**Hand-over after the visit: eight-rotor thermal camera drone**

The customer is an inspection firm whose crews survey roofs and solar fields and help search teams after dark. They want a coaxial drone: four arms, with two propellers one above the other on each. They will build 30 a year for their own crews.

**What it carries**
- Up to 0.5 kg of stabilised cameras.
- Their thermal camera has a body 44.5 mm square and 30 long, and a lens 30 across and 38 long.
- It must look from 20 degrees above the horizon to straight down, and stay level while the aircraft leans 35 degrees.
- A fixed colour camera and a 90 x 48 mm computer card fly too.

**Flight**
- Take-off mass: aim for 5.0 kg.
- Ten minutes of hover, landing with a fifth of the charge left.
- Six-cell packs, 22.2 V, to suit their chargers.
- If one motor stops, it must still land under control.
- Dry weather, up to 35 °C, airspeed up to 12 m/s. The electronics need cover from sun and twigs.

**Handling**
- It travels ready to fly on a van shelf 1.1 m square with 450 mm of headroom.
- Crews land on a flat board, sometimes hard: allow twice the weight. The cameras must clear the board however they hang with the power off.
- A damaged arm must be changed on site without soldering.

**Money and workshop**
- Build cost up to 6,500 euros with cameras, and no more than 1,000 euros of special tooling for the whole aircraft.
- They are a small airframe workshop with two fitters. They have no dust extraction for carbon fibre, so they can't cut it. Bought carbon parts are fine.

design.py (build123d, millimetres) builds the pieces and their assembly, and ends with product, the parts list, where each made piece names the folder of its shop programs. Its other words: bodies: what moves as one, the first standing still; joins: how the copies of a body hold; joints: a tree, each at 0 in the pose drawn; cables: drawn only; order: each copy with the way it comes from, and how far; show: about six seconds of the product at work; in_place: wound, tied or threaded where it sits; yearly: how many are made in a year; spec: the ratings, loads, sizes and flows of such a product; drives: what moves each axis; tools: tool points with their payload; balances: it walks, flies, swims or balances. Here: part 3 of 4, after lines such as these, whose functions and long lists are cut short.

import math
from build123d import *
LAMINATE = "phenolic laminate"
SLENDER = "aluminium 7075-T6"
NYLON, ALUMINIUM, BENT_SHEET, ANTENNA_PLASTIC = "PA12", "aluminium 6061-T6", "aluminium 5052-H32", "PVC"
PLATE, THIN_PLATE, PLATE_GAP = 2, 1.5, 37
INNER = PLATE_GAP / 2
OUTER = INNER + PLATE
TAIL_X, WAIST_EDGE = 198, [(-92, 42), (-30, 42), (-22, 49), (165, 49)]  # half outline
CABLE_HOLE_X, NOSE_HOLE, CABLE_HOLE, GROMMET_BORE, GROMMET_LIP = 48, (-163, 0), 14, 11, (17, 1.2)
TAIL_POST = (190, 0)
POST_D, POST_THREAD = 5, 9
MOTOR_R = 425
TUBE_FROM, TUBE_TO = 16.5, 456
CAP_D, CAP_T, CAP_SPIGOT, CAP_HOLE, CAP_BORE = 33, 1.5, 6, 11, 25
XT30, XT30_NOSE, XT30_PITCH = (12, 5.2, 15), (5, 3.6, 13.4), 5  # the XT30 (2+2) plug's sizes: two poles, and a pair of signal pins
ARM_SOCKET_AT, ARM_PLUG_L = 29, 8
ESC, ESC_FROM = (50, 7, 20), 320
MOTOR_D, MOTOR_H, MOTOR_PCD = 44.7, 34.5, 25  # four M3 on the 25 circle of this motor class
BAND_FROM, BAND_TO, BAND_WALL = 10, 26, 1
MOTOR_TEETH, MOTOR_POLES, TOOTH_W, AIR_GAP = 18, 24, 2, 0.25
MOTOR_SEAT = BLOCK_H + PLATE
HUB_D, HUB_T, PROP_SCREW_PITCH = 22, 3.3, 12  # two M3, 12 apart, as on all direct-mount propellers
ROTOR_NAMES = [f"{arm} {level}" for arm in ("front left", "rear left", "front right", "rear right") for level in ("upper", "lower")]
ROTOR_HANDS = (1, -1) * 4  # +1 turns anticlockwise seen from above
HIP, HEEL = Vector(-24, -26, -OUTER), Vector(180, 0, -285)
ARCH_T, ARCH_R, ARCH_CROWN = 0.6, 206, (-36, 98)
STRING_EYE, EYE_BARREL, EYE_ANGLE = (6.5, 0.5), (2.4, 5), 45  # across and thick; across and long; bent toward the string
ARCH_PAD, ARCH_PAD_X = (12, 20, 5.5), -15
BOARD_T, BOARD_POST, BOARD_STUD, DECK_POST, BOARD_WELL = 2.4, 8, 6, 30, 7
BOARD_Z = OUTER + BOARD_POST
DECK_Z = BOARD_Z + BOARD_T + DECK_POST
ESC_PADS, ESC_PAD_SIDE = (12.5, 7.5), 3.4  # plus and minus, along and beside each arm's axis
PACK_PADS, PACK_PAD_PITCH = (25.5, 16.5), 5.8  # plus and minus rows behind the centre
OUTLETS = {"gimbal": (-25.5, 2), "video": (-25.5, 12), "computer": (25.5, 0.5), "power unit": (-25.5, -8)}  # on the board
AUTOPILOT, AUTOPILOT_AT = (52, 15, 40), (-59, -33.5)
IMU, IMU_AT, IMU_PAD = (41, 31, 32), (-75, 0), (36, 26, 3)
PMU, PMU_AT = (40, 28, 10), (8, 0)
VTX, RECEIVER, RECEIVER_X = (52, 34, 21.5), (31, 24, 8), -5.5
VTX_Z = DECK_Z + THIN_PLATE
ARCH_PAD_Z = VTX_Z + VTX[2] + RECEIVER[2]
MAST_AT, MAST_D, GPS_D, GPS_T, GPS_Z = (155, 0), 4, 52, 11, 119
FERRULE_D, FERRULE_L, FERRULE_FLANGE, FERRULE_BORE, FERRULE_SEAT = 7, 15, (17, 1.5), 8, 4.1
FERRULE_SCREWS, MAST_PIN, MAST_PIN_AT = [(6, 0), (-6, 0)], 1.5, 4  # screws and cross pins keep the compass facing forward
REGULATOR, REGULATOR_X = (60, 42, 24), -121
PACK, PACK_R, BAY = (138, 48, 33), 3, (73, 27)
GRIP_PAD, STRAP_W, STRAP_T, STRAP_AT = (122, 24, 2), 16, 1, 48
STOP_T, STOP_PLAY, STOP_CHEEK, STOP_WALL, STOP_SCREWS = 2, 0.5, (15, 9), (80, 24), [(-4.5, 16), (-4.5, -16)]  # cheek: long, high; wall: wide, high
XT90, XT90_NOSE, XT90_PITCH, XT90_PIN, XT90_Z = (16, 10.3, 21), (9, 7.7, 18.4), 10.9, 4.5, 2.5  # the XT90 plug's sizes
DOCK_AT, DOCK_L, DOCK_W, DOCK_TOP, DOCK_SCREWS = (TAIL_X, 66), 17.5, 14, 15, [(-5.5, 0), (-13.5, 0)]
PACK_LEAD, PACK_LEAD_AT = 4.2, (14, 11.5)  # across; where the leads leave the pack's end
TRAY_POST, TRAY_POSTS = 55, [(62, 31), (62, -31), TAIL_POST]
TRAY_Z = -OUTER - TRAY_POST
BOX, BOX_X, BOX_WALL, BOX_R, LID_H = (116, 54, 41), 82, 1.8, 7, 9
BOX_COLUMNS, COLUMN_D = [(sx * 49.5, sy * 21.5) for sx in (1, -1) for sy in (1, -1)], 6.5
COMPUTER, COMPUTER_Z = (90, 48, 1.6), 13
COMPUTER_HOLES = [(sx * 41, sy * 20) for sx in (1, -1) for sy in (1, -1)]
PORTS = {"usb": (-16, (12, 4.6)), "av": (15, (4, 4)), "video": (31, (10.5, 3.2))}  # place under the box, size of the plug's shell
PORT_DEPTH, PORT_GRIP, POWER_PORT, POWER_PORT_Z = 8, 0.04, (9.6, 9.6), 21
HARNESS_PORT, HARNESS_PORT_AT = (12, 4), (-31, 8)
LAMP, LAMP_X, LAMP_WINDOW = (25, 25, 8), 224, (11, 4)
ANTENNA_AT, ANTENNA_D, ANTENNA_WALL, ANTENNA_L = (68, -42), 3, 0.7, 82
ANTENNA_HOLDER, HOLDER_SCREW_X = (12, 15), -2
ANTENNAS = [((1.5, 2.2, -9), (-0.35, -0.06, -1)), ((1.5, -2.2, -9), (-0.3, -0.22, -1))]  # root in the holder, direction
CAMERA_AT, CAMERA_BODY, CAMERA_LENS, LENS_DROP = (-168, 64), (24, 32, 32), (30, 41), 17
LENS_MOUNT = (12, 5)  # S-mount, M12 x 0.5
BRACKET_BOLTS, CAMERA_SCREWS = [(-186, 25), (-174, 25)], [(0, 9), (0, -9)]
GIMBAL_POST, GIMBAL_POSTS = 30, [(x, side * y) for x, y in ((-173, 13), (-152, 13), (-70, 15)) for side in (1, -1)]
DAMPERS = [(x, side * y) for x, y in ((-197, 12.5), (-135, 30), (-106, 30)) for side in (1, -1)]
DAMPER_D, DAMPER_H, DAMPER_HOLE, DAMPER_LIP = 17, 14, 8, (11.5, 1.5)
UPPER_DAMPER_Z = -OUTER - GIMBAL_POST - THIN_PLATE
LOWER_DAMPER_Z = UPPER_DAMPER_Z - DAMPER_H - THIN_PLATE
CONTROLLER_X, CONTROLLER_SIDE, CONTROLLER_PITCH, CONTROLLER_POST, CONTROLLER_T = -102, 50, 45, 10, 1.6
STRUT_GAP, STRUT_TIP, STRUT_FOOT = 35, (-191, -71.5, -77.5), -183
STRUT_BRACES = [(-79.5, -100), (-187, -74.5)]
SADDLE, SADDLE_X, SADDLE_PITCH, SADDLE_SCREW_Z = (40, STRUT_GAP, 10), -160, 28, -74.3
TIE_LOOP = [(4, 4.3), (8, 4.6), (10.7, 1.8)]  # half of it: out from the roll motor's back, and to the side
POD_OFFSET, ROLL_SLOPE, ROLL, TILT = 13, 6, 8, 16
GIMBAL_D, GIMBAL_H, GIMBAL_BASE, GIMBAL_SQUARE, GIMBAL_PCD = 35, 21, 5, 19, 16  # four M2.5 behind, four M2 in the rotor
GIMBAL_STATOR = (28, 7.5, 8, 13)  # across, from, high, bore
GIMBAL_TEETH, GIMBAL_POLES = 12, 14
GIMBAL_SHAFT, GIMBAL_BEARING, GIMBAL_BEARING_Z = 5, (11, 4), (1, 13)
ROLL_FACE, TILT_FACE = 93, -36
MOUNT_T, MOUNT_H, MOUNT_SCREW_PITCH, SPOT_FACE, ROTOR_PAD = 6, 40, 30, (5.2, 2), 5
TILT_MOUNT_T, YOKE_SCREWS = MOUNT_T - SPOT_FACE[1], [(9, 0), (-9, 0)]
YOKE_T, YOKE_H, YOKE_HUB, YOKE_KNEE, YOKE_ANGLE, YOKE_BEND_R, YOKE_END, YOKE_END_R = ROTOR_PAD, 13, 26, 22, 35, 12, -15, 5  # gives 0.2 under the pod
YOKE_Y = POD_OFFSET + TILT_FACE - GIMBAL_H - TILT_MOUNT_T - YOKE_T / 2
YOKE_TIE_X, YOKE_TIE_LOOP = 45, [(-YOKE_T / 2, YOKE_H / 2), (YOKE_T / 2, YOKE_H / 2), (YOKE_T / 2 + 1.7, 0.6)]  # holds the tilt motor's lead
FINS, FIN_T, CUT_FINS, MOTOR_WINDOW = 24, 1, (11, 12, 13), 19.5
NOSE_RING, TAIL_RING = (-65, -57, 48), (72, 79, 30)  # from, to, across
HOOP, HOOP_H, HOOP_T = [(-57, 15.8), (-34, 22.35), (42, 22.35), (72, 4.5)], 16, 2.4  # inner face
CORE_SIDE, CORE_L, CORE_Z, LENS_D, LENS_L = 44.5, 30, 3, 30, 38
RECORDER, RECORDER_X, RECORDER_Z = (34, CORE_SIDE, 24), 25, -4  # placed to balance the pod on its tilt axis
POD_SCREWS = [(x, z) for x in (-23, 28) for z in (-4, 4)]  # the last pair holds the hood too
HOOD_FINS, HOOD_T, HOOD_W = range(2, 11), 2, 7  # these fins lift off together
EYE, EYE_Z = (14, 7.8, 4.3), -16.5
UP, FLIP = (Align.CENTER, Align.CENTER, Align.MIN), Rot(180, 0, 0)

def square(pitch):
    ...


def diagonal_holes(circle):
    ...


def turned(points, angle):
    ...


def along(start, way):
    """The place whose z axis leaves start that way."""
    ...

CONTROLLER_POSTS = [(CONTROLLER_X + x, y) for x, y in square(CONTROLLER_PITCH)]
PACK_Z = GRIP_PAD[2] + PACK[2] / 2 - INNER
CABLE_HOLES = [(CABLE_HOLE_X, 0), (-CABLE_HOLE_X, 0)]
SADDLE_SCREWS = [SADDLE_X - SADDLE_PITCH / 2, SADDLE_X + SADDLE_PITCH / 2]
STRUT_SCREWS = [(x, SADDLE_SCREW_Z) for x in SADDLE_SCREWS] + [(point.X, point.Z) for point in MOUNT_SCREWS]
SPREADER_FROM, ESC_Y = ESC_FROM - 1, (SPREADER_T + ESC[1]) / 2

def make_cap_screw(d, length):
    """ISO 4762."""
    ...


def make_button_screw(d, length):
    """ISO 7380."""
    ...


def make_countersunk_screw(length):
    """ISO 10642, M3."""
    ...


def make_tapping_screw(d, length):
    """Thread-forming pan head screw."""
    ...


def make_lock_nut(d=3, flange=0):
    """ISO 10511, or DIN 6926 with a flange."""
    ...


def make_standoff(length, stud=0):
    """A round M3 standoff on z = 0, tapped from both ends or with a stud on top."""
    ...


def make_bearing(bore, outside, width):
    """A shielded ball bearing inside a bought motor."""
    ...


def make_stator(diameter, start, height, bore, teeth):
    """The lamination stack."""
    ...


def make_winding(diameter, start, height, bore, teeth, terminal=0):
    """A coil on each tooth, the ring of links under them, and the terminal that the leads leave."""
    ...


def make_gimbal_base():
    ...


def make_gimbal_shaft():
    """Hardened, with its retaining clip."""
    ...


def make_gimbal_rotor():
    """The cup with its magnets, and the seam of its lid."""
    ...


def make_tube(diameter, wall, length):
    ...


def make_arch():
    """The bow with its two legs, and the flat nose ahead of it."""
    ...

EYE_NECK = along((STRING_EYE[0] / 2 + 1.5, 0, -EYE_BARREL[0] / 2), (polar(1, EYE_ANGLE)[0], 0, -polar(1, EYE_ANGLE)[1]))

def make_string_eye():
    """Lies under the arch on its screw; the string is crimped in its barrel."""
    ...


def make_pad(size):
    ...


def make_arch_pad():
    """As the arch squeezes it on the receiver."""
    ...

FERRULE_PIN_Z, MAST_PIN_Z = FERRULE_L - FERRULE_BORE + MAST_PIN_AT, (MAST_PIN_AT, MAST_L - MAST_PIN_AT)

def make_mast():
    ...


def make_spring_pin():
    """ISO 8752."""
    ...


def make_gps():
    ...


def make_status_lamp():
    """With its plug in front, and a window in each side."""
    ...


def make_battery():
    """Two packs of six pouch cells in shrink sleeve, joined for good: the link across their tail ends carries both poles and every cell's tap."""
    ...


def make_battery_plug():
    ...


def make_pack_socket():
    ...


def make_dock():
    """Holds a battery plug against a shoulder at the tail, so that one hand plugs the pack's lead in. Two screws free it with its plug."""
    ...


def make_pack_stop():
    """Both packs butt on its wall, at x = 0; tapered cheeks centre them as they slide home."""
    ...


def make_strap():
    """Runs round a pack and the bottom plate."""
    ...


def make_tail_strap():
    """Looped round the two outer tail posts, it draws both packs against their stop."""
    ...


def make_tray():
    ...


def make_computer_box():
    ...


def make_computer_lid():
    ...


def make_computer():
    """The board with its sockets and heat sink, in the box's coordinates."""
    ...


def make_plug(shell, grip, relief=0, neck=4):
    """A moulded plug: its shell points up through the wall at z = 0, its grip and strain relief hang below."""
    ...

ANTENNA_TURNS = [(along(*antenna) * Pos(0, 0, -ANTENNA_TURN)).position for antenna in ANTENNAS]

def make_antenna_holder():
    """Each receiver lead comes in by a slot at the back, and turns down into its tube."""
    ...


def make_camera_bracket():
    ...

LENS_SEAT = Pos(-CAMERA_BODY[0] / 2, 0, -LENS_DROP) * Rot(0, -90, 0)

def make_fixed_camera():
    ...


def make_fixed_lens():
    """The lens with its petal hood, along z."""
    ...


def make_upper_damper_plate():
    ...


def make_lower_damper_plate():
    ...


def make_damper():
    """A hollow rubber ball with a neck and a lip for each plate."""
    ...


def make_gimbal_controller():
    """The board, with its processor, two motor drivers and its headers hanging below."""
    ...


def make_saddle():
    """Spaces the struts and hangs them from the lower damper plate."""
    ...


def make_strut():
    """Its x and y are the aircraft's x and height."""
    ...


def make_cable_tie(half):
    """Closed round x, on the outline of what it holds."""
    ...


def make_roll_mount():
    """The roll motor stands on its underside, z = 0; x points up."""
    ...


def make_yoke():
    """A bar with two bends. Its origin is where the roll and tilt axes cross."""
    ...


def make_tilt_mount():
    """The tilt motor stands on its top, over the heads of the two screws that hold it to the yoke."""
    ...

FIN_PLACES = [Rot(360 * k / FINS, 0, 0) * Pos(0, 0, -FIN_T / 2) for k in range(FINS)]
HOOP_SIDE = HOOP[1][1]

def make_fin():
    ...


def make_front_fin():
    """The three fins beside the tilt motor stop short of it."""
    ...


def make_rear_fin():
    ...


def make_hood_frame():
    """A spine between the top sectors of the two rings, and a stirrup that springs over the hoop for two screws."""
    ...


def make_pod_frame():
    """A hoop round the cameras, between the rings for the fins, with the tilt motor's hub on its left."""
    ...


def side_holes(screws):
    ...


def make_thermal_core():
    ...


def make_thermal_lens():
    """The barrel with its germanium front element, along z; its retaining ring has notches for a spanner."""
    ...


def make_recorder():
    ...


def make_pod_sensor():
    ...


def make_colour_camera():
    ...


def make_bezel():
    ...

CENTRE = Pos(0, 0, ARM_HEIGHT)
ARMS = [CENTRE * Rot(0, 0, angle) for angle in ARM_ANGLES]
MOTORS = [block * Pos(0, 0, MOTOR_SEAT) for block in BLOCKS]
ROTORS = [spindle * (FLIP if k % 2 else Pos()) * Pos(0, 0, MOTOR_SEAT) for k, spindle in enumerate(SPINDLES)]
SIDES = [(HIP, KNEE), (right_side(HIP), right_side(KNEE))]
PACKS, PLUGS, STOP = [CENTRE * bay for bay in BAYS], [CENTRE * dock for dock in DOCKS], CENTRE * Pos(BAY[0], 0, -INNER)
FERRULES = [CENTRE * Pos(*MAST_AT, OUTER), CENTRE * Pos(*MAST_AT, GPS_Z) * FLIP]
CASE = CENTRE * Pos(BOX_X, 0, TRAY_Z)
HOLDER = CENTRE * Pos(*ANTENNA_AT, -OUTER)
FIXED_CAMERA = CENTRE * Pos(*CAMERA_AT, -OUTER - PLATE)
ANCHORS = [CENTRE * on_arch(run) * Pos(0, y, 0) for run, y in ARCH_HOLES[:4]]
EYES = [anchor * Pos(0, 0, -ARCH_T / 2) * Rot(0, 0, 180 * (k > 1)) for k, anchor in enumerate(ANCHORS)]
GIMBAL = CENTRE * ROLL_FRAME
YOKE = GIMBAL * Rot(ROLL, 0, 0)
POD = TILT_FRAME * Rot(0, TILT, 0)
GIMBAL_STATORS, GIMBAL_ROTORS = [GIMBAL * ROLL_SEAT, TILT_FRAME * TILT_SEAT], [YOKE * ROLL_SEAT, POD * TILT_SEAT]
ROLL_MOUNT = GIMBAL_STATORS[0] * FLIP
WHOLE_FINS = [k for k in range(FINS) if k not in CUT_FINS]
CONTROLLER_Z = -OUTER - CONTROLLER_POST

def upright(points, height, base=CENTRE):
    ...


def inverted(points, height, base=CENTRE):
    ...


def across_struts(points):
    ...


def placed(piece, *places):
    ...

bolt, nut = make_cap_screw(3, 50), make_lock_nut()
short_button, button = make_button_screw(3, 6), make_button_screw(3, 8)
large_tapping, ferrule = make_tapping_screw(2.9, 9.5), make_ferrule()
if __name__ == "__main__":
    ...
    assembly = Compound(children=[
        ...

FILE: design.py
        *placed(make_cap_screw(2, 8), upright(FERRULE_SCREWS, FERRULE_FLANGE[1], FERRULES[0])),  # Mast screw
        *placed(make_lock_nut(2), inverted(FERRULE_SCREWS, -PLATE, FERRULES[0])),  # Mast nut
        *placed(make_cap_screw(2, 5), upright(FERRULE_SCREWS, FERRULE_FLANGE[1], FERRULES[1])),  # Compass screw
        *placed(make_spring_pin(), [end * along((0, 0, FERRULE_PIN_Z), (0, 1, 0)) for end in FERRULES]),  # Mast pin
        CENTRE * Pos(*MAST_AT, OUTER + FERRULE_L - FERRULE_BORE) * make_mast(),  # Mast-1
        CENTRE * Pos(*MAST_AT, GPS_Z) * make_gps(),  # GPS compass-1
        # arch
        CENTRE * make_arch(),  # Arch-1
        CENTRE * Pos(ARCH_PAD_X, 0, ARCH_PAD_Z) * make_arch_pad(),  # Arch pad-1
        *placed(short_button, [anchor * Pos(0, 0, ARCH_T / 2) for anchor in ANCHORS]),  # String screw
        *placed(make_string_eye(), EYES),  # String eye
        *placed(nut, [eye * Pos(0, 0, -STRING_EYE[1]) * FLIP for eye in EYES]),  # String nut
        # batteries
        *placed(make_dock(), PLUGS),  # Battery dock
        STOP * make_pack_stop(),  # Pack stop-1
        *placed(large_tapping, *[inverted(DOCK_SCREWS, -OUTER, plug) for plug in PLUGS], inverted(STOP_SCREWS, -PLATE, STOP)),  # Dock screw
        *placed(make_battery_plug(), PLUGS),  # Battery plug
        *placed(make_pack_socket(), PLUGS),  # Pack socket
        *placed(make_pad(GRIP_PAD), [pack * Pos(TAIL_X - BAY[0] - GRIP_PAD[0] / 2, 0, -INNER) for pack in PACKS]),  # Grip pad
        CENTRE * Pos(BAY[0], 0, PACK_Z) * make_battery(),  # Battery-1
        *placed(make_strap(), [pack * Pos(STRAP_AT, 0, 0) for pack in PACKS]),  # Battery strap
        CENTRE * make_tail_strap(),  # Tail strap-1
        # tray and computer
        *placed(make_standoff(TRAY_POST), upright(TRAY_POSTS[:2], TRAY_Z)),  # Tray standoff
        CENTRE * Pos(*TAIL_POST, TRAY_Z) * make_standoff(TRAY_POST, stud=8),  # Tail standoff-1
        *placed(button, upright(TRAY_POSTS[:2], -INNER), inverted(TRAY_POSTS, TRAY_Z - THIN_PLATE)),  # Tray screw
        CENTRE * Pos(0, 0, TRAY_Z - THIN_PLATE) * make_tray(),  # Tray-1
        CASE * make_computer_box(),  # Computer box-1
        CASE * make_computer(),  # Computer-1
        *placed(make_tapping_screw(2.2, 6.5), upright(COMPUTER_HOLES, COMPUTER_Z + COMPUTER[2], CASE)),  # Computer screw
        CASE * make_computer_lid(),  # Computer lid-1
        *placed(make_tapping_screw(2.9, 13), upright(BOX_COLUMNS, BOX[2] - 3, CASE)),  # Lid screw
        *placed(large_tapping, inverted(BOX_COLUMNS, -THIN_PLATE, CASE)),  # Box screw
        CASE * Pos(PORTS["usb"][0], 0, 0) * make_plug(PORTS["usb"][1], (15, 8, 32), 12),  # USB plug-1
        CASE * Pos(PORTS["av"][0], 0, 0) * make_plug(PORTS["av"][1], (9, 9, 14), 22, 3),  # AV plug-1
        CASE * Pos(PORTS["video"][0], 0, 0) * make_plug(PORTS["video"][1], (16, 9, 26), 5),  # Video plug-1
        CASE * Pos(-BOX[0] / 2, 0, POWER_PORT_Z) * Rot(0, 90, 0) * make_plug(POWER_PORT, (14, 12, 22)),  # Power plug-1
        CASE * Pos(HARNESS_PORT_AT[0], -BOX[1] / 2, HARNESS_PORT_AT[1]) * Rot(-90, 0, 0) * make_plug(HARNESS_PORT, (15, 11, 12)),  # Harness plug-1
        CENTRE * Pos(LAMP_X, 0, TRAY_Z - THIN_PLATE) * FLIP * make_status_lamp(),  # Status lamp-1
        HOLDER * make_antenna_holder(),  # Antenna holder-1
        HOLDER * Pos(HOLDER_SCREW_X, 0, PLATE) * large_tapping,  # Holder screw-1
        *placed(make_tube(ANTENNA_D, ANTENNA_WALL, ANTENNA_L), [HOLDER * along(*antenna) for antenna in ANTENNAS]),  # Antenna tube
        # fixed camera
        CENTRE * Pos(0, 0, -OUTER - PLATE) * make_camera_bracket(),  # Camera bracket-1
        *placed(make_button_screw(3, 10), upright(BRACKET_BOLTS, -INNER)),  # Bracket screw
        *placed(nut, inverted(BRACKET_BOLTS, -OUTER - PLATE)),  # Bracket nut
        FIXED_CAMERA * make_fixed_camera(),  # Fixed camera-1
        FIXED_CAMERA * LENS_SEAT * make_fixed_lens(),  # Fixed lens-1
        *placed(make_cap_screw(2, 6), upright(CAMERA_SCREWS, PLATE, FIXED_CAMERA)),  # Camera screw
        # gimbal mount
        *placed(make_standoff(CONTROLLER_POST), upright(CONTROLLER_POSTS, CONTROLLER_Z)),  # Controller standoff
        CENTRE * Pos(CONTROLLER_X, 0, CONTROLLER_Z) * make_gimbal_controller(),  # Gimbal controller-1
        *placed(short_button, upright(CONTROLLER_POSTS, -INNER), inverted(CONTROLLER_POSTS, CONTROLLER_Z - CONTROLLER_T)),  # Controller screw
        *placed(make_standoff(GIMBAL_POST), upright(GIMBAL_POSTS, -OUTER - GIMBAL_POST)),  # Gimbal standoff
        *placed(button, upright(GIMBAL_POSTS, -INNER), inverted(GIMBAL_POSTS, UPPER_DAMPER_Z)),  # Gimbal screw
        CENTRE * Pos(0, 0, UPPER_DAMPER_Z) * make_upper_damper_plate(),  # Upper damper plate-1
        *placed(make_damper(), upright(DAMPERS, UPPER_DAMPER_Z - DAMPER_H / 2)),  # Damper ball
        CENTRE * Pos(0, 0, LOWER_DAMPER_Z) * make_lower_damper_plate(),  # Lower damper plate-1
        CENTRE * Pos(SADDLE_X, 0, LOWER_DAMPER_Z) * make_saddle(),  # Strut saddle-1
        *placed(large_tapping, upright([(x, 0) for x in SADDLE_SCREWS], LOWER_DAMPER_Z + THIN_PLATE)),  # Saddle screw
        *placed(make_strut(), [CENTRE * Plane.XZ.offset(side).location for side in (-STRUT_GAP / 2 - PLATE, STRUT_GAP / 2)]),  # Gimbal strut
        *placed(make_tapping_screw(2.2, 9.5), across_struts(STRUT_SCREWS)),  # Strut screw
        *placed(make_standoff(STRUT_GAP), [CENTRE * along((x, -STRUT_GAP / 2, z), (0, 1, 0)) for x, z in STRUT_BRACES]),  # Strut brace
        *placed(button, across_struts(STRUT_BRACES)),  # Brace screw
        ROLL_MOUNT * make_cable_tie(TIE_LOOP),  # Cable tie-1
        ROLL_MOUNT * make_roll_mount(),  # Roll motor mount-1
        # gimbal motors: roll, then tilt
        *placed(make_gimbal_base(), GIMBAL_STATORS),  # Gimbal motor base
        *placed(make_stator(*GIMBAL_STATOR, GIMBAL_TEETH), GIMBAL_STATORS),  # Gimbal motor stator
        *placed(make_winding(*GIMBAL_STATOR, GIMBAL_TEETH), GIMBAL_STATORS),  # Gimbal motor winding
        *placed(make_bearing(GIMBAL_SHAFT, *GIMBAL_BEARING), [motor * Pos(0, 0, z) for motor in GIMBAL_STATORS for z in GIMBAL_BEARING_Z]),  # Gimbal motor bearing
        *placed(make_gimbal_shaft(), GIMBAL_ROTORS),  # Gimbal motor shaft
        *placed(make_gimbal_rotor(), GIMBAL_ROTORS),  # Gimbal motor rotor
        *placed(make_button_screw(2.5, 8), *[inverted(square(GIMBAL_SQUARE), SPOT_FACE[1] - MOUNT_T, motor) for motor in GIMBAL_STATORS]),  # Stator screw
        *placed(make_cap_screw(2, 8), *[upright(diagonal_holes(GIMBAL_PCD), GIMBAL_H + ROTOR_PAD, motor) for motor in GIMBAL_ROTORS]),  # Rotor screw
        YOKE * make_yoke(),  # Yoke-1
        GIMBAL_STATORS[1] * Pos(0, 0, -TILT_MOUNT_T) * make_tilt_mount(),  # Tilt motor mount-1
        *placed(make_countersunk_screw(8), upright(YOKE_SCREWS, -0.04, GIMBAL_STATORS[1])),  # Yoke screw
        YOKE * Pos(YOKE_TIE_X, YOKE_Y, 0) * Rot(-90, 0, 0) * make_cable_tie(YOKE_TIE_LOOP),  # Yoke tie-1
        # pod
        POD * make_pod_frame(),  # Pod frame-1
        POD * make_thermal_core(),  # Thermal core-1
        POD * along((-CORE_L, 0, CORE_Z), (-1, 0, 0)) * make_thermal_lens(),  # Thermal lens-1
        POD * along((NOSE_RING[0], 0, CORE_Z), (-1, 0, 0)) * make_bezel(),  # Lens bezel-1
        POD * Pos(NOSE_RING[0], 0, EYE_Z) * make_colour_camera(),  # Colour camera-1
        POD * make_recorder(),  # Video recorder-1
        POD * Pos(RECORDER_X, 0, RECORDER_Z + RECORDER[2] / 2) * make_pod_sensor(),  # Pod sensor-1
        *placed(make_cap_screw(2, 6), [POD * hole * Pos(0, 0, HOOP_SIDE + HOOP_T - CORE_SIDE / 2) for hole in side_holes(POD_SCREWS[:-1])]),  # Pod screw
        POD * make_hood_frame(),  # Hood frame-1
        *placed(make_cap_screw(2, 8), [POD * hole * Pos(0, 0, HOOP_SIDE + HOOP_T + HOOD_T - CORE_SIDE / 2) for hole in side_holes(POD_SCREWS[-1:])]),  # Hood screw
        *placed(make_fin(), [POD * FIN_PLACES[k] for k in WHOLE_FINS]),  # Fin
        *placed(make_front_fin(), [POD * FIN_PLACES[k] for k in CUT_FINS]),  # Front fin

        *placed(make_rear_fin(), [POD * FIN_PLACES[k] for k in CUT_FINS]),  # Rear fin
    ])

# ---------------------------------------------------------------- cables

RED, BLACK, ORANGE, STEEL = "#b3201a rubber", "black rubber", "#e8742a plastic", "stainless steel"


def on(body, place, *points):
    return [(body, (place * Pos(*point)).position) for point in points]


def fixed(*points):
    return on("frame", CENTRE, *points)


def lead(d, finish, corners, radius=60):
    """A cable that runs from corner to corner, with each corner rounded as widely as its neighbours allow."""
    bodies, points = zip(*corners)
    runs = [b - a for a, b in zip(points, points[1:])]
    turns = [0, *[math.tan(math.radians(a.get_angle(b)) / 2) for a, b in zip(runs, runs[1:])], 0]
    room = [run.length / max(a + b, 1e-6) for run, a, b in zip(runs, turns, turns[1:])]
    stations = [(bodies[0], points[0], runs[0])]
    for k in range(1, len(points) - 1):
        cut = turns[k] * min(radius, room[k - 1], room[k])
        stations.append((bodies[k], points[k] - runs[k - 1].normalized() * cut, runs[k - 1]))
        stations.append((bodies[k], points[k] + runs[k].normalized() * cut, runs[k]))
    stations.append((bodies[-1], points[-1], runs[-1]))
    kept = [a for a, b in zip(stations, stations[1:]) if (a[1] - b[1]).length > 0.2] + stations[-1:]
    return {"d": d, "finish": finish, "through": [[body, [round(v, 2) for v in point], [round(v, 3) for v in way.normalized()]] for body, point, way in kept]}


def looped(before, after):
    """One cable of two runs, with a free loop between them."""
    return {**before, "through": before["through"] + after["through"]}


def arm_leads(arm):
    """For each of its two motors: three phases out through the end cap; plus, minus and signal to its socket in the root;
    and plus and minus from the plug there up to the power board."""
    mouth = TUBE_TO + CAP_T + 12
    for side in (1, -1):
        y = side * ESC_PAD_SIDE
        for k in (-1, 0, 1):
            yield lead(2.4, BLACK, on("frame", arm, (MOTOR_R + 16, 2.6 * k, side * (MOTOR_SEAT + 4)), (mouth, side * 7 + 2.6 * k, side * (MOTOR_SEAT + 4)),
                                      (mouth, 2.6 * k, side * 1.4), (TUBE_TO - 12, 2.6 * k, side * 1.4), (TUBE_TO - 32, side * ESC_Y, 5 * k),
                                      (ESC_FROM + ESC[0], side * ESC_Y, 5 * k)))
        for d, height, finish in ((2.6, XT30_PITCH, RED), (2.6, 0, BLACK), (1.5, -XT30_PITCH, ORANGE)):
            yield lead(d, finish, on("frame", arm, (ESC_FROM, y, height), (ARM_SOCKET_AT + XT30[0], y, height)))
        for pad, height, finish in zip(ESC_PADS, (XT30_PITCH, 0), (RED, BLACK)):
            yield lead(2.6, finish, on("frame", arm, (ARM_SOCKET_AT - ARM_PLUG_L, y, height), (pad, y, height), (pad, y, BOARD_Z)), 9)


def signal_lead(k):
    """From the plug of speed controller k up through the power board to the autopilot."""
    arm, side, rank = ARMS[k // 2], (-1) ** k, (1, 0, 3, 2, 7, 6, 5, 4)[k]
    socket = (AUTOPILOT_AT[0] + AUTOPILOT[0] / 2 + 2, AUTOPILOT_AT[1], OUTER + AUTOPILOT[2] / 2 - 10.5 + 3 * rank)
    dip = BOARD_Z + BOARD_T + 3 + 1.6 * rank
    return lead(1.5, (ORANGE, RED)[rank % 3 == 2],
                on("frame", arm, (ARM_SOCKET_AT - ARM_PLUG_L, side * ESC_PAD_SIDE, -XT30_PITCH), (2.2, side * 0.9, -XT30_PITCH), (2.2, side * 0.9, dip + 3))
                + fixed((-3, -31, dip), (socket[0] + 9, socket[1], socket[2]), socket), 6)


def pack_leads(side):
    """Each pack's own pair to its socket; and from the battery plug round the top plate's edge and down into the power board."""
    def at(*points):
        return fixed(*[(x, side * y, z) for x, y, z in points])

    end, back, lying = BAY[0] + PACK[0], DOCK_AT[0] + XT90[0], OUTER + PACK_LEAD / 2 + 1
    for pole, pad, finish, top, detour in ((1, PACK_PADS[0], RED, 44, [(142, 66), (114, 62), (76, 30), (52, 8)]),
                                           (-1, PACK_PADS[1], BLACK, 48, [(130, 66), (105, 63), (68, 33), (44, 13)])):
        pin, y, z = XT90_Z + pole * XT90_PITCH / 2, BAY[1] + PACK_LEAD_AT[0], PACK_Z + pole * PACK_LEAD_AT[1]
        yield lead(PACK_LEAD, finish, at((end, y, z), (back + 15, y, z), (back + 15, DOCK_AT[1], pin), (back, DOCK_AT[1], pin)))
        yield lead(PACK_LEAD, finish, at((DOCK_AT[0] - XT90[0] - 4, DOCK_AT[1], pin), *[(*point, height) for point, height in zip(detour, (pin, lying, lying, top))],
                                         (pad, PACK_PAD_PITCH / 2, top), (pad, PACK_PAD_PITCH / 2, BOARD_Z + BOARD_T)), 15)


def outlet(name, height):
    """Straight up from a socket of the power board."""
    x, y = turned([OUTLETS[name]], 45)[0]
    return fixed((x, y, BOARD_Z + BOARD_T), (x, y, height))


def through(hole, x, y, start, end):
    """Straight through the grommets of the rear (0) or the front (1) cable hole, x and y off its centre."""
    return fixed(*[(CABLE_HOLES[hole][0] + x, y, z) for z in (start, end)])


def under_tie(d, y):
    """Down the back of the roll motor's mount."""
    return on("frame", ROLL_MOUNT, *[(x, y, MOUNT_T + d / 2) for x in (MOUNT_H / 2 + 8, -MOUNT_H / 2 - d)])


def string(k):
    return lead(1.1, STEEL, [end for eye in EYES[k::2] for end in on("frame", eye * EYE_NECK, (0, 0, EYE_BARREL[1]))])


def antenna_lead(k):
    """From the receiver through both plates, round a loop of slack, into the holder and down its tube."""
    turn = ANTENNA_TURNS[k]
    return lead(1.1, BLACK, fixed((RECEIVER_X + RECEIVER[0] / 2, -3 - 2 * k, RECEIVER_Z - 2), (32, -3 - 2 * k, RECEIVER_Z - 4)) + through(0, -3.5, -0.5 - 1.5 * k, 70, -27)
                + fixed((146 - 12 * k, -24 - 3 * k, -25), (118 - 6 * k, -42 - 3 * k, -38 + 5 * k)) + on("frame", HOLDER, turn + Vector(14, 0, 0), turn)
                + on("frame", HOLDER * along(*ANTENNAS[k]), (0, 0, 0), (0, 0, ANTENNA_L - 2)), 6)


# Rails: 22.2 V from two 6S packs, bought joined in parallel and plugged in by two anti-spark sockets, reaches the power board by 10 AWG leads.
# It carries 26 A in hover, 155 A at full throttle and 200 A at the motors' peak; the packs give 230 A, and their plugs 180 A for good and 240 A for a moment.
# From there: 22.2 V to each 30 A speed controller (25 A, 16 AWG); through a 3 A fuse to the autopilot's power unit alone; through a 5 A fuse
# to the gimbal's own regulator (12 V 5 A; two motors at their 2 A peak and the pod's 2.9 W take 4.3 A); and through another 5 A fuse to two regulators:
# 12 V 2 A for the video transmitter alone (0.35 A), and 5 V 2 A for the computer and the fixed camera that it feeds (1.8 A).
# No lead of these four fits another's outlet: Micro-Fit 2-way for the gimbal, XH 2-way for the power unit, PH 2-way for 12 V, XH 3-way for 5 V.
# The motors' rail has no fuse, as on all such aircraft; the autopilot watches it, warns at 21 V and lands at 19.8.
# Each rotor motor: three phases from its speed controller, whose supply and signal pass a keyed plug in the arm's root, so that the arm comes off.
# The leads have 50 of slack in the well, and 150 in the tube so that the carrier draws out; they are drawn straight
# Roll and tilt motors: three phases each from the gimbal controller; the pod cable carries its 5 V, the pod sensor's bus and both videos.
# The power unit feeds the autopilot, and joins the GPS compass and the status lamp to its bus; the inertial unit and the receiver plug into the autopilot.
# Stop: the pilot's disarm command reaches the autopilot by the receiver and cuts all eight controllers; the two sockets at the tail isolate the aircraft.
REGULATOR_FRONT, REGULATOR_Z = REGULATOR_X - REGULATOR[0] / 2, IMU_PAD[2] + REGULATOR[2] / 2 - INNER
PMU_Z, PMU_REAR, PMU_FRONT = DECK_Z - PMU[2] / 2 - 1, PMU_AT[0] + PMU[0] / 2, PMU_AT[0] - PMU[0] / 2
PILOT_TOP, PILOT_FRONT, PILOT_Y = OUTER + AUTOPILOT[2], AUTOPILOT_AT[0] - AUTOPILOT[0] / 2 - 2, AUTOPILOT_AT[1]
RECEIVER_Z, HEADER_Z = VTX_Z + VTX[2] + 5, CONTROLLER_Z - CONTROLLER_T - 5
USB_X, AV_X, VIDEO_X = (BOX_X + x for x, _ in PORTS.values())
CABLES = [
    *[cable for arm in ARMS for cable in arm_leads(arm)],
    *[signal_lead(k) for k in range(8)],
    *pack_leads(1), *pack_leads(-1),
    string(0), string(1),
    # supplies
    *[lead(1.6, finish, outlet("power unit", PMU_Z + k) + fixed((-9, -PMU[1] / 2, PMU_Z + k))) for k, finish in ((0.9, RED), (-0.9, BLACK))],
    *[lead(2, finish, outlet("gimbal", 51 + k) + through(1, 2.3 + k, -2.5, 51 + k, REGULATOR_Z + k)
           + fixed((-84, -22.8, REGULATOR_Z + k), (-166, -22.8, REGULATOR_Z + k), (-166, -9, REGULATOR_Z + k), (REGULATOR_FRONT, -9, REGULATOR_Z + k)), 8)
      for k, finish in ((1.1, RED), (-1.1, BLACK))],
    *[lead(2, finish, fixed((REGULATOR_FRONT, y, REGULATOR_Z), (NOSE_HOLE[0], y, REGULATOR_Z), (NOSE_HOLE[0], y, HEADER_Z), (CONTROLLER_X - 24.5, y, HEADER_Z)), 8)
      for y, finish in ((1.5, RED), (-1.5, BLACK))],
    *[lead(1.4, finish, outlet("video", 46 + k) + fixed((10, -28, 52 + k), (46 - k, -22, 50 + k), (46 - k, -8, VTX_Z + 8 - k), (VTX[0] / 2, -8, VTX_Z + 8 - k)))
      for k, finish in ((0.8, ORANGE), (-0.8, BLACK))],
    *[lead(2.4, BLACK, outlet("computer", 40 + k) + through(0, 1.5 + k, 2.4, 40 + k, -30 - k)
           + fixed((-22, 2 * k, -30 - k), (-22, 0, TRAY_Z + POWER_PORT_Z + 2 * k), (BOX_X - BOX[0] / 2 - 22, 0, TRAY_Z + POWER_PORT_Z + 2 * k)), 8) for k in (1.3, -1.3)],
    # autopilot bus
    lead(3.4, BLACK, fixed((MAST_AT[0] - GPS_D / 2 - 5, 0, GPS_Z + GPS_T / 2), (102, 0, 123), (70, -6, 72), (44, -9, PMU_Z), (PMU_REAR, -9, PMU_Z))),
    lead(3, BLACK, fixed((LAMP_X - LAMP[0] / 2 - 7, 0, TRAY_Z - THIN_PLATE - 4.5), (190, -10, -82), (172, -29, -82), (154, -32, -76), (152, -30, -33), (100, -20, -32))
         + through(0, 1, -3, -32, 33) + fixed((68, -6, 29), (84, -8, 25), (116, 0, 42), (88, 8, 72), (48, 9, PMU_Z), (PMU_REAR, 9, PMU_Z)), 11),
    lead(2.4, BLACK, fixed((PMU_FRONT, -6, PMU_Z), (-50, -16, PMU_Z), (-54, -20, PILOT_TOP + 16), (-46, PILOT_Y, PILOT_TOP + 16), (-46, PILOT_Y, PILOT_TOP))),
    lead(2.4, BLACK, fixed((IMU_AT[0] - IMU[0] / 2, -4, 38), (-116, -8, 36), (-112, PILOT_Y, 33), (PILOT_FRONT, PILOT_Y, 33))),
    lead(1.8, RED, fixed((-14, -RECEIVER[1] / 2, RECEIVER_Z - 1), (-14, -23, RECEIVER_Z - 1), (-68, PILOT_Y, 80), (-68, PILOT_Y, PILOT_TOP))),
    lead(1.8, RED, fixed((PILOT_FRONT, PILOT_Y, 42), (-100, PILOT_Y, 42), (-120, -37, 24), (-112, -38, HEADER_Z), (CONTROLLER_X - 2, -23.5, HEADER_Z))),
    antenna_lead(0), antenna_lead(1),
    # computer
    lead(3.4, BLACK, fixed((USB_X, 0, TRAY_Z - 44), (USB_X, 0, -136), (42, 0, -134), (18, 8, -88), (-40, 30, -76), (-110, CAMERA_AT[1], -40),
                           (CAMERA_AT[0] + CAMERA_BODY[0] / 2, CAMERA_AT[1], -40))),
    lead(3.4, BLACK, fixed((VIDEO_X, 0, TRAY_Z - 31), (VIDEO_X - 1, 0, -132), (78, -2, -153), (40, -4, -135), (16, 1, -88), (-40, 12, -68))
         + through(1, -3, 0, -32, VTX_Z + 8) + fixed((-38, 10.5, VTX_Z + 8), (-VTX[0] / 2, 10.5, VTX_Z + 8))),
    lead(2.6, BLACK, fixed((AV_X, 0, TRAY_Z - 36), (AV_X - 1, 4, -128), (30, 12, -127), (-30, 12, -129), (-58, 10, -98), (-56, 8.5, HEADER_Z),
                           (CONTROLLER_X + 23.5, 8.5, HEADER_Z)), 30),
    lead(7, BLACK, fixed((BOX_X + HARNESS_PORT_AT[0] - 7.5, -BOX[1] / 2 - 6, TRAY_Z + HARNESS_PORT_AT[1]), (30, -BOX[1] / 2 - 6, -72), (0, -26, -86), (-36, -14, -74),
                         (-54, -3, HEADER_Z), (CONTROLLER_X + 23.5, -3, HEADER_Z))),
    # gimbal
    lead(2, BLACK, fixed((CONTROLLER_X - 2, 23.5, HEADER_Z), (CONTROLLER_X - 2, 33, HEADER_Z), (-84, 34, -46), (-84, 13, -84), (-62, 7, -110)) + under_tie(2, -3.3)
         + on("frame", GIMBAL, (ROLL_FACE + GIMBAL_H + 10, 4, -33), (ROLL_FACE + GIMBAL_H - 2.5, 0, -33), (ROLL_FACE + GIMBAL_H - 2.5, 0, -GIMBAL_D / 2))),
    lead(1.6, BLACK, fixed((CONTROLLER_X - 2, -21, HEADER_Z - 5), (CONTROLLER_X - 2, -21, -48), (-80, -32, -48), (-84, -13, -84), (-62, -7, -110)) + under_tie(1.6, 3.3)
         + on("frame", GIMBAL, (ROLL_FACE + GIMBAL_H + 4, -5, -28))
         + on("yoke", YOKE, (94, -10, -25), (82, -30, -10), (68, -41, -7), *[(YOKE_TIE_X + x, YOKE_Y + YOKE_T / 2 + 0.8, 0) for x in (10, -12)],
              (GIMBAL_D / 2, POD_OFFSET + TILT_FACE - GIMBAL_H + 2.5, 0))),
    looped(lead(4.5, BLACK, fixed((CONTROLLER_X + 23.5, 3.5, HEADER_Z), (-55, 3.5, HEADER_Z), (-58, 2, -84), (-56, 0, -112)) + under_tie(4.5, 0)
                + fixed((-26, 3, -208), (-44, 9, -229))),
           lead(4.5, BLACK, on("pod", POD, (62, 5, -38), (42, 3.3, -26), (34, 2.1, RECORDER_Z - RECORDER[2] / 2)))),
    # inside the pod
    lead(1.5, ORANGE, on("pod", POD, (0, 0, 0), (RECORDER_X - RECORDER[0] / 2, 0, 0))),
    lead(1.2, RED, on("pod", POD, (NOSE_RING[0] + EYE[0], 0, EYE_Z), (-42, 0, EYE_Z), (-33, 0, -23), (13, 0, -23), (15, 0, RECORDER_Z - RECORDER[2] / 2))),
    lead(1.2, RED, on("pod", POD, (RECORDER_X + 8.5, 0, 11.5), (RECORDER_X + 24, 0, 11.5), (RECORDER_X + 24, 0, 0), (RECORDER_X + RECORDER[0] / 2, 0, 0))),
]


# ---------------------------------------------------------------- the product

CARBON, BLACK_PAINT, BLACK_NYLON, GREY_NYLON, CASE_BLACK = "#1c1c1f plastic", "#1c1c1f paint", "#232325 plastic", "#3a3b3e plastic", "#1e1f22 plastic"
ROTOR_MOTOR = f"brushless outrunner motor 4014, {MOTOR_TEETH} slots, {MOTOR_POLES} poles, N42SH magnets, 400 rpm/V, 22.2 V, 25 A"
GIMBAL_MOTOR = "brushless gimbal motor 2808 with 5 mm shaft, 12 V, 1 A, 2 A peak"
THERMAL_CAMERA = "thermal camera core 640 x 512 with 25 mm germanium lens, 5 V 1 W"
VIDEO_UNIT = "video transmitter 5.8 GHz with antenna, 12 V 4 W"


def made(name, material, finish, **more):
    return {name: {"folder": name.lower().replace(" ", "_"), "material": material, "finish": finish, **more}}


def unit(name, finish, grams, material="ABS", **more):
    return {"bought": name, "finish": finish, "grams": grams, "material": material, **more}


def thread(d, start, end, male=False):
    return {"male": male, "d": d, "pitch": {2: 0.4, 2.5: 0.45, 3: 0.5, 12: 0.5}[d], "from": list(start), "to": list(end)}


def tapped(d, points, start, end):
    return [thread(d, (x, y, start), (x, y, end)) for x, y in points]


def side_threads(screws):
    return [thread(2, hole.position, (hole * Pos(0, 0, -5)).position) for hole in side_holes(screws)]


def standoff(length, finish="#202022 paint", stud=0):
    if stud:
        threads = tapped(3, [(0, 0)], 0, min(POST_THREAD, length - 2)) + [thread(3, (0, 0, length), (0, 0, length + stud), male=True)]
    elif length > 2 * POST_THREAD:
        threads = tapped(3, [(0, 0)], 0, POST_THREAD) + tapped(3, [(0, 0)], length, length - POST_THREAD)
    else:
        threads = tapped(3, [(0, 0)], 0, length)
    return {"bought": f"round aluminium standoff M3 x {length}" + ", male-female" * bool(stud), "material": ALUMINIUM, "finish": finish, "threads": threads}


def screws(size, *names, finish="stainless steel"):
    return {name: {"bought": size, "finish": finish} for name in names}


def copies(name, count=None, first=1):
    return [f"{name}-{k}" for k in range(first, first + (count or 1))]


def share(name, k, each=1):
    """The copies of a piece that belong to the k-th motor, arm or bay, counted from 0."""
    return copies(name, each, k * each + 1)


def propeller(k):
    return f"Propeller {'CCW' if ROTOR_HANDS[k] > 0 else 'CW'}-{ROTOR_HANDS[:k + 1].count(ROTOR_HANDS[k])}"


def motor_turning(k):
    return share("Motor bell", k) + share("Motor magnet ring", k) + share("Motor shaft", k)


def gimbal_turning(k):
    return share("Gimbal motor rotor", k) + share("Gimbal motor shaft", k)


def motor_standing(k, kind="Motor"):
    return share(f"{kind} base", k) + share(f"{kind} stator", k) + share(f"{kind} winding", k) + share(f"{kind} bearing", k, 2)


def way(place, x=0, y=0, z=0):
    return [round(v, 6) + 0.0 for v in ((place * Pos(x, y, z)).position - place.position).normalized()]


def put(names, toward=None, travel=30):
    step = {"put": [names] if isinstance(names, str) else names}
    return {**step, "from": list(toward), "travel": travel} if toward else step


ABOVE, BELOW, AFT, AHEAD, LEFT, RIGHT = (0, 0, 1), (0, 0, -1), (1, 0, 0), (-1, 0, 0), (0, -1, 0), (0, 1, 0)
POD_LEFT, POD_RIGHT, POD_UP, POD_AHEAD = way(POD, y=-1), way(POD, y=1), way(POD, z=1), way(POD, x=-1)
FIN_COPIES = [(f"Fin-{n}", k) for n, k in enumerate(WHOLE_FINS, 1)] + [(f"{end} fin-{n}", k) for end in ("Front", "Rear") for n, k in enumerate(CUT_FINS, 1)]


def motor_steps(k):
    out, back = way(MOTORS[k], z=1), way(MOTORS[k], z=-1)
    return {"group": f"motor {k + 1}", "steps": [put(share("Motor plate", k)), put(motor_standing(k) + motor_turning(k), out), put(share("Motor screw", k, 4), back)]}


def arm_steps(k):
    arm = ARMS[k]
    return [
        motor_steps(2 * k), motor_steps(2 * k + 1),
        {"group": f"controllers {k + 1}", "steps": [
            put(share("Heat spreader", k)), put(share("Speed controller", 2 * k), way(arm, x=-1), 60), put(share("Speed controller", 2 * k + 1), way(arm, x=-1), 60),
            put(share("Controller carrier", k), way(arm, x=1)), put(share("End cap", k), way(arm, x=1))]},
        {"group": f"arm {k + 1}", "steps": [
            put(share("Arm tube", k)), put(share("Root sleeve", k), way(arm, x=-1), 40), put(share("Arm socket", k, 2), way(arm, x=-1)),
            put(f"@controllers {k + 1}", way(arm, x=1), 150),
            put(share("Motor block half", 2 * k), ABOVE), put(share("Motor block half", 2 * k + 1), BELOW),
            put(f"@motor {2 * k + 1}", ABOVE), put(f"@motor {2 * k + 2}", BELOW),
            put(share("Block bolt", k, 4), ABOVE, 60), put(share("Block nut", k, 4), BELOW), put(share("Arm plug", k, 2), way(arm, x=-1))]},
    ]


def gear_steps(k):
    hip, knee = SIDES[k]
    up_leg = tuple((hip - knee).normalized())
    return [put(share("Skid", k), tuple((knee - HEEL).normalized()), 40), put(share("Elbow", k), tuple((knee - HEEL).normalized()), 40),
            put(share("Leg", k), up_leg, 50), put(f"{('Left', 'Right')[k]} leg socket-1", up_leg, 40), put(share("Socket spacer", k, 3), ABOVE)]


def fin_steps(on_hood):
    return [put(name, way(POD * FIN_PLACES[k], y=1)) for name, k in FIN_COPIES if (k in HOOD_FINS) == on_hood]


def propeller_steps(k):
    out = way(ROTORS[k], z=1)
    return [put(propeller(k), out), put(share("Propeller cap", k), out), put(share("Propeller screw", k, 2), out)]


product = {
    "name": "Coaxial X8 thermal camera drone",
    "yearly": 30,
    "balances": True,
    "pieces": {
        # routed
        **{name: entry for piece in ("Bottom plate", "Top plate", "Motor plate", "Deck", "Tray", "Camera bracket", "Upper damper plate",
                                     "Lower damper plate", "Fin", "Front fin", "Rear fin")
           for name, entry in made(piece, LAMINATE, CARBON).items()},
        # sawn
        **made("Arm tube", SLENDER, BLACK_PAINT), **made("Leg", SLENDER, BLACK_PAINT), **made("Skid", SLENDER, BLACK_PAINT), **made("Mast", SLENDER, BLACK_PAINT),
        **made("Antenna tube", ANTENNA_PLASTIC, "#d8d8d6 plastic"), **made("Cross spacer", ALUMINIUM, "aluminium"),
        # cut from sheet
        **made("Arch", SLENDER, "#38393b paint", flexible=True), **made("Heat spreader", BENT_SHEET, "aluminium", flexible=True),
        **made("Gimbal strut", ALUMINIUM, BLACK_PAINT),
        **made("Yoke", BENT_SHEET, BLACK_PAINT), **made("Tilt motor mount", BENT_SHEET, BLACK_PAINT),
        **made("Sensor pad", "foam", CASE_BLACK), **made("Grip pad", "rubber", BLACK),
        # turned
        **made("End cap", ALUMINIUM, "aluminium"), **made("Propeller cap", ALUMINIUM, "aluminium"), **made("Lens bezel", ALUMINIUM, "aluminium"),
        **made("Mast ferrule", ALUMINIUM, "aluminium"),
        # sintered nylon
        **{name: entry for piece in ("Motor block half", "Root sleeve", "Controller carrier", "Battery dock", "Computer box", "Computer lid", "Strut saddle",
                                     "Roll motor mount", "Pack stop", "Pod frame", "Hood frame")
           for name, entry in made(piece, NYLON, BLACK_NYLON).items()},
        **made("Cross clamp half", NYLON, GREY_NYLON), **made("Elbow", NYLON, GREY_NYLON), **made("Skid joiner", NYLON, BLACK_NYLON),
        **made("Left leg socket", NYLON, "#46524f plastic"), **made("Right leg socket", NYLON, "#46524f plastic"),
        **made("Antenna holder", NYLON, "#1d5a44 plastic"),
        **made("Power board", "FR4", "black plastic"),
        # motors and propellers
        "Motor base": unit(ROTOR_MOTOR, "aluminium", 16, ALUMINIUM, threads=tapped(3, diagonal_holes(MOTOR_PCD), 0, 6)),
        "Motor stator": unit(ROTOR_MOTOR, "steel", 52, "electrical steel M270-35A"),
        "Motor winding": unit(ROTOR_MOTOR, "copper", 34, "copper"),
        "Motor bearing": unit(ROTOR_MOTOR, "steel", 1, "bearing steel 100Cr6"),
        "Motor shaft": unit(ROTOR_MOTOR, "steel", 4, "stainless steel 420"),
        "Motor magnet ring": unit(ROTOR_MOTOR, "#141416 paint", 30, "mild steel S235"),
        "Motor bell": unit(ROTOR_MOTOR, "aluminium", 12, ALUMINIUM, threads=tapped(3, [(PROP_SCREW_PITCH / 2, 0), (-PROP_SCREW_PITCH / 2, 0)], MOTOR_H, BAND_TO + 2.5)),
        "Propeller CCW": unit("carbon propeller 15 x 5 in, anticlockwise", "#3c3c3e plastic", 21, "carbon fibre"),
        "Propeller CW": unit("carbon propeller 15 x 5 in, clockwise", "#3c3c3e plastic", 21, "carbon fibre"),
        "Gimbal motor base": unit(GIMBAL_MOTOR, "#18181a paint", 11, ALUMINIUM, threads=tapped(2.5, square(GIMBAL_SQUARE), 0, GIMBAL_BASE)),
        "Gimbal motor stator": unit(GIMBAL_MOTOR, "steel", 15, "electrical steel M270-35A"),
        "Gimbal motor winding": unit(GIMBAL_MOTOR, "copper", 10, "copper"),
        "Gimbal motor bearing": unit(GIMBAL_MOTOR, "steel", 1.4, "bearing steel 100Cr6"),
        "Gimbal motor shaft": unit(GIMBAL_MOTOR, "steel", 3, "stainless steel 420"),
        "Gimbal motor rotor": unit(GIMBAL_MOTOR, "#18181a paint", 19, ALUMINIUM, threads=tapped(2, diagonal_holes(GIMBAL_PCD), GIMBAL_H, GIMBAL_H - 3.4)),
        # electrics
        "Battery": unit("LiPo battery 6S2P 22.2 V 6600 mAh 35C, two joined packs with 10 AWG leads each and one balance plug", "#4a4c55 plastic", 975),  # 335 Wh/l, 150 Wh/kg
        "Battery plug": unit("XT90 plug, male, 90 A, 120 A peak", "#d9b019 plastic", 6, "PA6"),
        "Pack socket": unit("XT90-S anti-spark socket, 90 A, 120 A peak", "#d9b019 plastic", 8, "PA6"),
        "Arm socket": unit("XT30 (2+2) socket, 30 A with two signal pins", CASE_BLACK, 1.2, "PA6"),
        "Arm plug": unit("XT30 (2+2) plug, 30 A with two signal pins", CASE_BLACK, 1.2, "PA6"),
        "Speed controller": unit("brushless speed controller 6S 30 A with heat plate and phase plugs", CASE_BLACK, 20),
        "Gimbal regulator": unit("step-down converter in a case, 15 to 36 V in, 12 V 5 A out", "#2b2c30 plastic", 70, ALUMINIUM),
        "Autopilot": unit("autopilot main controller, 8 outputs, 5 V 2 W", "#2b2c30 plastic", 38),
        "Inertial unit": unit("autopilot inertial unit with barometer, 5 V 1 W", CASE_BLACK, 45),
        "Power unit": unit("autopilot power unit and bus hub, 6S in, 5 V 3 A out", CASE_BLACK, 28),
        "GPS compass": unit("autopilot GPS and compass, 5 V 0.5 W", "#2b2c30 plastic", 30, threads=tapped(2, FERRULE_SCREWS, 0, 5)),
        "Status lamp": unit("autopilot status lamp, 5 V 1 W", CASE_BLACK, 12),
        "Receiver": unit("radio control receiver 2.4 GHz, 5 V 0.5 W", CASE_BLACK, 10),
        "Video transmitter": unit(VIDEO_UNIT, "#1c1c1e paint", 55, ALUMINIUM),
        "Video socket": unit(VIDEO_UNIT, "brass", 5, "brass C360"),
        "Video antenna": unit(VIDEO_UNIT, BLACK, 7),
        "Computer": unit("single-board computer with heat sink, 5 V 8 W", "#1f5a35 plastic", 70, "FR4"),
        "USB plug": unit("USB A plug of the camera cable", CASE_BLACK, 7, "PVC"),
        "AV plug": unit("video-in plug of the pod cable", CASE_BLACK, 4, "PVC"),
        "Video plug": unit("mini HDMI plug of the video cable", CASE_BLACK, 7, "PVC"),
        "Power plug": unit("4-way power plug, 4.2 pitch, 9 A", "#e9e7e0 plastic", 4, "PA6"),
        "Harness plug": unit("right-angle data plug of the gimbal harness", CASE_BLACK, 4, "PVC"),
        "Fixed camera": unit("1080p USB camera with S-mount, 5 V 1 W", CASE_BLACK, 25, threads=[
            *tapped(2, CAMERA_SCREWS, 0, -5), thread(LENS_MOUNT[0], LENS_SEAT.position, (LENS_SEAT * Pos(0, 0, -LENS_MOUNT[1] - 1)).position)]),
        "Fixed lens": unit("S-mount zoom lens with hood", "#77777c paint", 35, ALUMINIUM, threads=[thread(LENS_MOUNT[0], (0, 0, 0), (0, 0, -LENS_MOUNT[1]), male=True)]),
        "Gimbal controller": unit("two-axis brushless gimbal controller, 12 V 2.5 A a motor, 5 V 1 A out", "#2a2a2c plastic", 18, "FR4"),
        "Thermal core": unit(THERMAL_CAMERA, "#303236 paint", 72, ALUMINIUM, threads=side_threads(POD_SCREWS[:2])),
        "Thermal lens": unit(THERMAL_CAMERA, "#0e0f12 paint", 38, ALUMINIUM),
        "Colour camera": unit("micro colour camera, 5 V 0.3 W", "#8c8c90 paint", 2),
        "Video recorder": unit("thermal video recorder and interface, 5 V 1.5 W", CASE_BLACK, 80, ALUMINIUM, threads=side_threads(POD_SCREWS[2:])),
        "Pod sensor": unit("gimbal inertial sensor board, 5 V 0.1 W", "#1f3f7a plastic", 2, "FR4"),
        # fittings
        "Damper ball": unit("gimbal damper ball 17 x 14 for 8 holes", BLACK, 1.5, "silicone"),
        "Battery strap": unit("hook-and-loop battery strap 16 wide", "#701a18 plastic", 3, "fabric"),
        "Tail strap": unit("hook-and-loop strap 16 x 250", CASE_BLACK, 3, "fabric"),
        "String eye": unit("crimp eye for M3 and 1.1 wire rope, bent 45 degrees", "stainless steel", 0.3, "stainless steel 304"),
        "Mast pin": unit("spring pin ISO 8752 1.5 x 6", "stainless steel", 0.05, "stainless spring steel 301"),
        "Socket spacer": unit("aluminium spacer 5 x 3.2 x 4", "aluminium", 0.1, ALUMINIUM),
        "Cross nut": unit("flanged nylon-insert nut DIN 6926 M3", "stainless steel", 0.6, "stainless steel 304", threads=tapped(3, [(0, 0)], 0, 4)),
        "Post sleeve": unit("heat-shrink sleeve 6.4, 2 to 1", CASE_BLACK, 0.2, "HDPE"),
        "Grommet": unit("rubber grommet for a 14 hole, bore 11, groove 2", BLACK, 0.5, "rubber EPDM"),
        "Arch pad": unit("pair of self-adhesive reclosable fastener pads 12 x 20", CASE_BLACK, 0.5, "foam"),
        **{tie: unit("cable tie 2.5 x 100", CASE_BLACK, 0.4, "PA6") for tie in ("Cable tie", "Yoke tie")},
        "Leg patch": unit("self-adhesive hook-and-loop patch 30 x 20", CASE_BLACK, 1, "fabric"),
        "Frame standoff": standoff(PLATE_GAP), "Deck standoff": standoff(DECK_POST, "aluminium"), "Tray standoff": standoff(TRAY_POST),
        "Tail standoff": standoff(TRAY_POST, stud=8), "Controller standoff": standoff(CONTROLLER_POST), "Gimbal standoff": standoff(GIMBAL_POST),
        "Strut brace": standoff(STRUT_GAP, "aluminium"),
        "Board standoff": standoff(BOARD_POST, "aluminium", BOARD_STUD),
        # Every machine screw that has no lock nut goes in with medium threadlocker.
        **screws("ISO4762 M3x50", "Cross bolt", "Block bolt", finish="blackened steel"),
        **screws("ISO10511 M3", "Block nut", "String nut", "Bracket nut"), **screws("ISO10511 M2", "Mast nut"),
        **screws("ISO10642 M3x8", "Yoke screw"), **screws("ISO4762 M2x5", "Compass screw"),
        **screws("ISO4762 M3x8", "Top screw", "Bottom screw"), **screws("ISO4762 M3x6", "Motor screw"), **screws("ISO10642 M3x10", "Propeller screw"),
        **screws("ISO7380 M3x10", "Bracket screw"), **screws("ISO7380 M2.5x8", "Stator screw"),
        **screws("ISO7380 M3x8", "Tray screw", "Gimbal screw", "Brace screw"),
        **screws("ISO7380 M3x6", "Board screw", "Deck screw", "String screw", "Controller screw"),
        **screws("ISO4762 M2x8", "Rotor screw", "Hood screw", "Mast screw"), **screws("ISO4762 M2x6", "Camera screw", "Pod screw"),
        **screws("TAPPING 2.9x9.5", "Dock screw", "Box screw", "Saddle screw", "Holder screw", "Root screw"), **screws("TAPPING 2.9x13", "Lid screw"),
        **screws("TAPPING 2.2x6.5", "Computer screw"), **screws("TAPPING 2.2x9.5", "Strut screw"),
    },
    "bodies": {
        "frame": ["Bottom plate-1"],
        **{f"{name} rotor": motor_turning(k) + [propeller(k)] + share("Propeller cap", k) + share("Propeller screw", k, 2) for k, name in enumerate(ROTOR_NAMES)},
        "yoke": ["Yoke-1", *gimbal_turning(0), *share("Rotor screw", 0, 4), "Tilt motor mount-1", *copies("Yoke screw", 2), "Yoke tie-1",
                 *motor_standing(1, "Gimbal motor"), *share("Stator screw", 1, 4)],
        "pod": ["Pod frame-1", *gimbal_turning(1), *share("Rotor screw", 1, 4), "Thermal core-1", "Thermal lens-1", "Lens bezel-1", "Colour camera-1",
                "Video recorder-1", "Pod sensor-1", *copies("Pod screw", 6), "Hood frame-1", *copies("Hood screw", 2), *[name for name, _ in FIN_COPIES]],
    },
    "joins": [
        # epoxy
        *[join for k in range(1, 5) for join in ([f"Root sleeve-{k}", f"Arm tube-{k}", "glue"], [f"End cap-{k}", f"Controller carrier-{k}", "glue"],
                                                  [f"Heat spreader-{k}", f"Controller carrier-{k}", "glue"])],
        *[[f"Arm socket-{k + 1}", f"Root sleeve-{k // 2 + 1}", "glue"] for k in range(8)],
        *[[f"Speed controller-{k + 1}", f"Heat spreader-{k // 2 + 1}", "glue"] for k in range(8)],  # thermally conductive
        *[[spacer, f"{side} leg socket-1", "glue"] for k, side in enumerate(("Left", "Right")) for spacer in share("Socket spacer", k, 3)],
        *[[f"{tube}-{k}", fitting, "glue"] for k, side in ((1, "Left"), (2, "Right"))
          for tube, fitting in (("Leg", f"{side} leg socket-1"), ("Leg", f"Elbow-{k}"), ("Skid", f"Elbow-{k}"), ("Skid", "Skid joiner-1"))],
        *[["Mast-1", ferrule_copy, "glue"] for ferrule_copy in copies("Mast ferrule", 2)],
        *[[tube, "Antenna holder-1", "glue"] for tube in copies("Antenna tube", 2)],
        *[[f"Battery plug-{k}", f"Battery dock-{k}", "glue"] for k in (1, 2)],
        ["Lens bezel-1", "Pod frame-1", "glue"],
        *[[name, "Hood frame-1" if k in HOOD_FINS else "Pod frame-1", "glue"] for name, k in FIN_COPIES],
        # double-sided tape, or the piece's own adhesive back, which peels off for a change
        ["Sensor pad-2", "Bottom plate-1", "glue"], ["Gimbal regulator-1", "Sensor pad-2", "glue"],
        *[[f"{module}-1", f"{base}-1", "glue"] for module, base in (
            ("Autopilot", "Top plate"), ("Sensor pad", "Top plate"), ("Inertial unit", "Sensor pad"), ("Power unit", "Deck"), ("Video transmitter", "Deck"),
            ("Receiver", "Video transmitter"), ("Arch pad", "Receiver"), ("Status lamp", "Tray"), ("Pod sensor", "Video recorder"))],
        *[[f"Leg patch-{k}", f"Leg-{k}", "glue"] for k in (1, 2)],
        *[[pad, "Bottom plate-1", "glue"] for pad in copies("Grip pad", 2)],
        ["Colour camera-1", "Pod frame-1", "glue"],  # a spot of silicone
        ["Arch-1", "Arch pad-1", "glue"],  # the two pads pull apart when the arch is unscrewed
        *[[f"Battery strap-{k}", held, "tie"] for k in (1, 2) for held in ("Battery-1", "Bottom plate-1")],  # closed by hook and loop
        *[["Tail strap-1", post, "tie"] for post in copies("Frame standoff", 2, 4)],
        ["Cable tie-1", "Roll motor mount-1", "tie"], ["Yoke tie-1", "Yoke-1", "tie"],
        *[[f"Mast pin-{k}", f"Mast ferrule-{k}", "press"] for k in (1, 2)],
        *[[f"Arm plug-{k}", f"Arm socket-{k}", "press"] for k in range(1, 9)],  # held by the contacts' springs
        *[[f"Pack socket-{k}", f"Battery plug-{k}", "press"] for k in (1, 2)],
        *[[f"{plug} plug-1", "Computer-1", "press"] for plug in ("USB", "AV", "Video", "Power", "Harness")],  # held by the sockets' springs
        *[[ball, f"{level} damper plate-1", "snap"] for ball in copies("Damper ball", 6) for level in ("Upper", "Lower")],
        *[[f"Grommet-{k}", "Bottom plate-1" if k < 4 else "Top plate-1", "snap"] for k in range(1, 6)],
    ],
    "joints": [
        *[{"name": name, "type": "hinge", "on": "frame", "moves": f"{name} rotor", "at": list(ROTORS[k].position), "axis": [0, 0, 1]} for k, name in enumerate(ROTOR_NAMES)],
        # Parked, the level pod is 65 off the ground; within these ranges 47 at the worst tilt, and 42.5 if it is rolled as well; 34 if it hangs beyond them with the power off. All are before its dampers give.
        {"name": "roll", "type": "hinge", "on": "frame", "moves": "yoke", "at": list(GIMBAL_STATORS[0].position), "axis": way(GIMBAL, x=1), "range": [-45 - ROLL, 45 - ROLL]},
        {"name": "tilt", "type": "hinge", "on": "yoke", "moves": "pod", "at": list(GIMBAL_STATORS[1].position), "axis": POD_RIGHT,
         "range": [-90 + ROLL_SLOPE - TILT, 25 + ROLL_SLOPE - TILT]},
    ],
    "drives": [
        # 400 rpm/V gives 0.024 N m/A: 0.35 N m at 15 A, 0.55 at 25 A; 7,000 rpm
        *[{"joint": name, "by": [f"Motor stator-{k}", f"Motor magnet ring-{k}"], "rated": 0.35, "peak": 0.55, "speed": 42000} for k, name in enumerate(ROTOR_NAMES, 1)],
        # 6 kPa of shear in the air gap of a 28 x 8 stator at 1 A, and twice that for a moment
        *[{"joint": name, "by": [f"Gimbal motor stator-{k}", f"Gimbal motor rotor-{k}"], "rated": 0.06, "peak": 0.12, "speed": 150} for k, name in ((1, "roll"), (2, "tilt"))],
    ],
    "tools": [
        {"on": "Lower damper plate-1", "at": list((CENTRE * Pos(SADDLE_X, 0, LOWER_DAMPER_Z)).position), "payload_kg": 0.5},
        {"on": "Thermal lens-1", "at": list((POD * Pos(-CORE_L - LENS_L, 0, CORE_Z)).position), "payload_kg": 0},
    ],
    "cables": CABLES,
    "order": [
        *[step for k in range(4) for step in arm_steps(k)],
        # The gear is pushed together with slow epoxy and bolted on while that is wet. It cures standing on a flat plate, with the frame as its jig.
        {"group": "gear", "steps": [put("Skid joiner-1"), *gear_steps(0), *gear_steps(1)]},
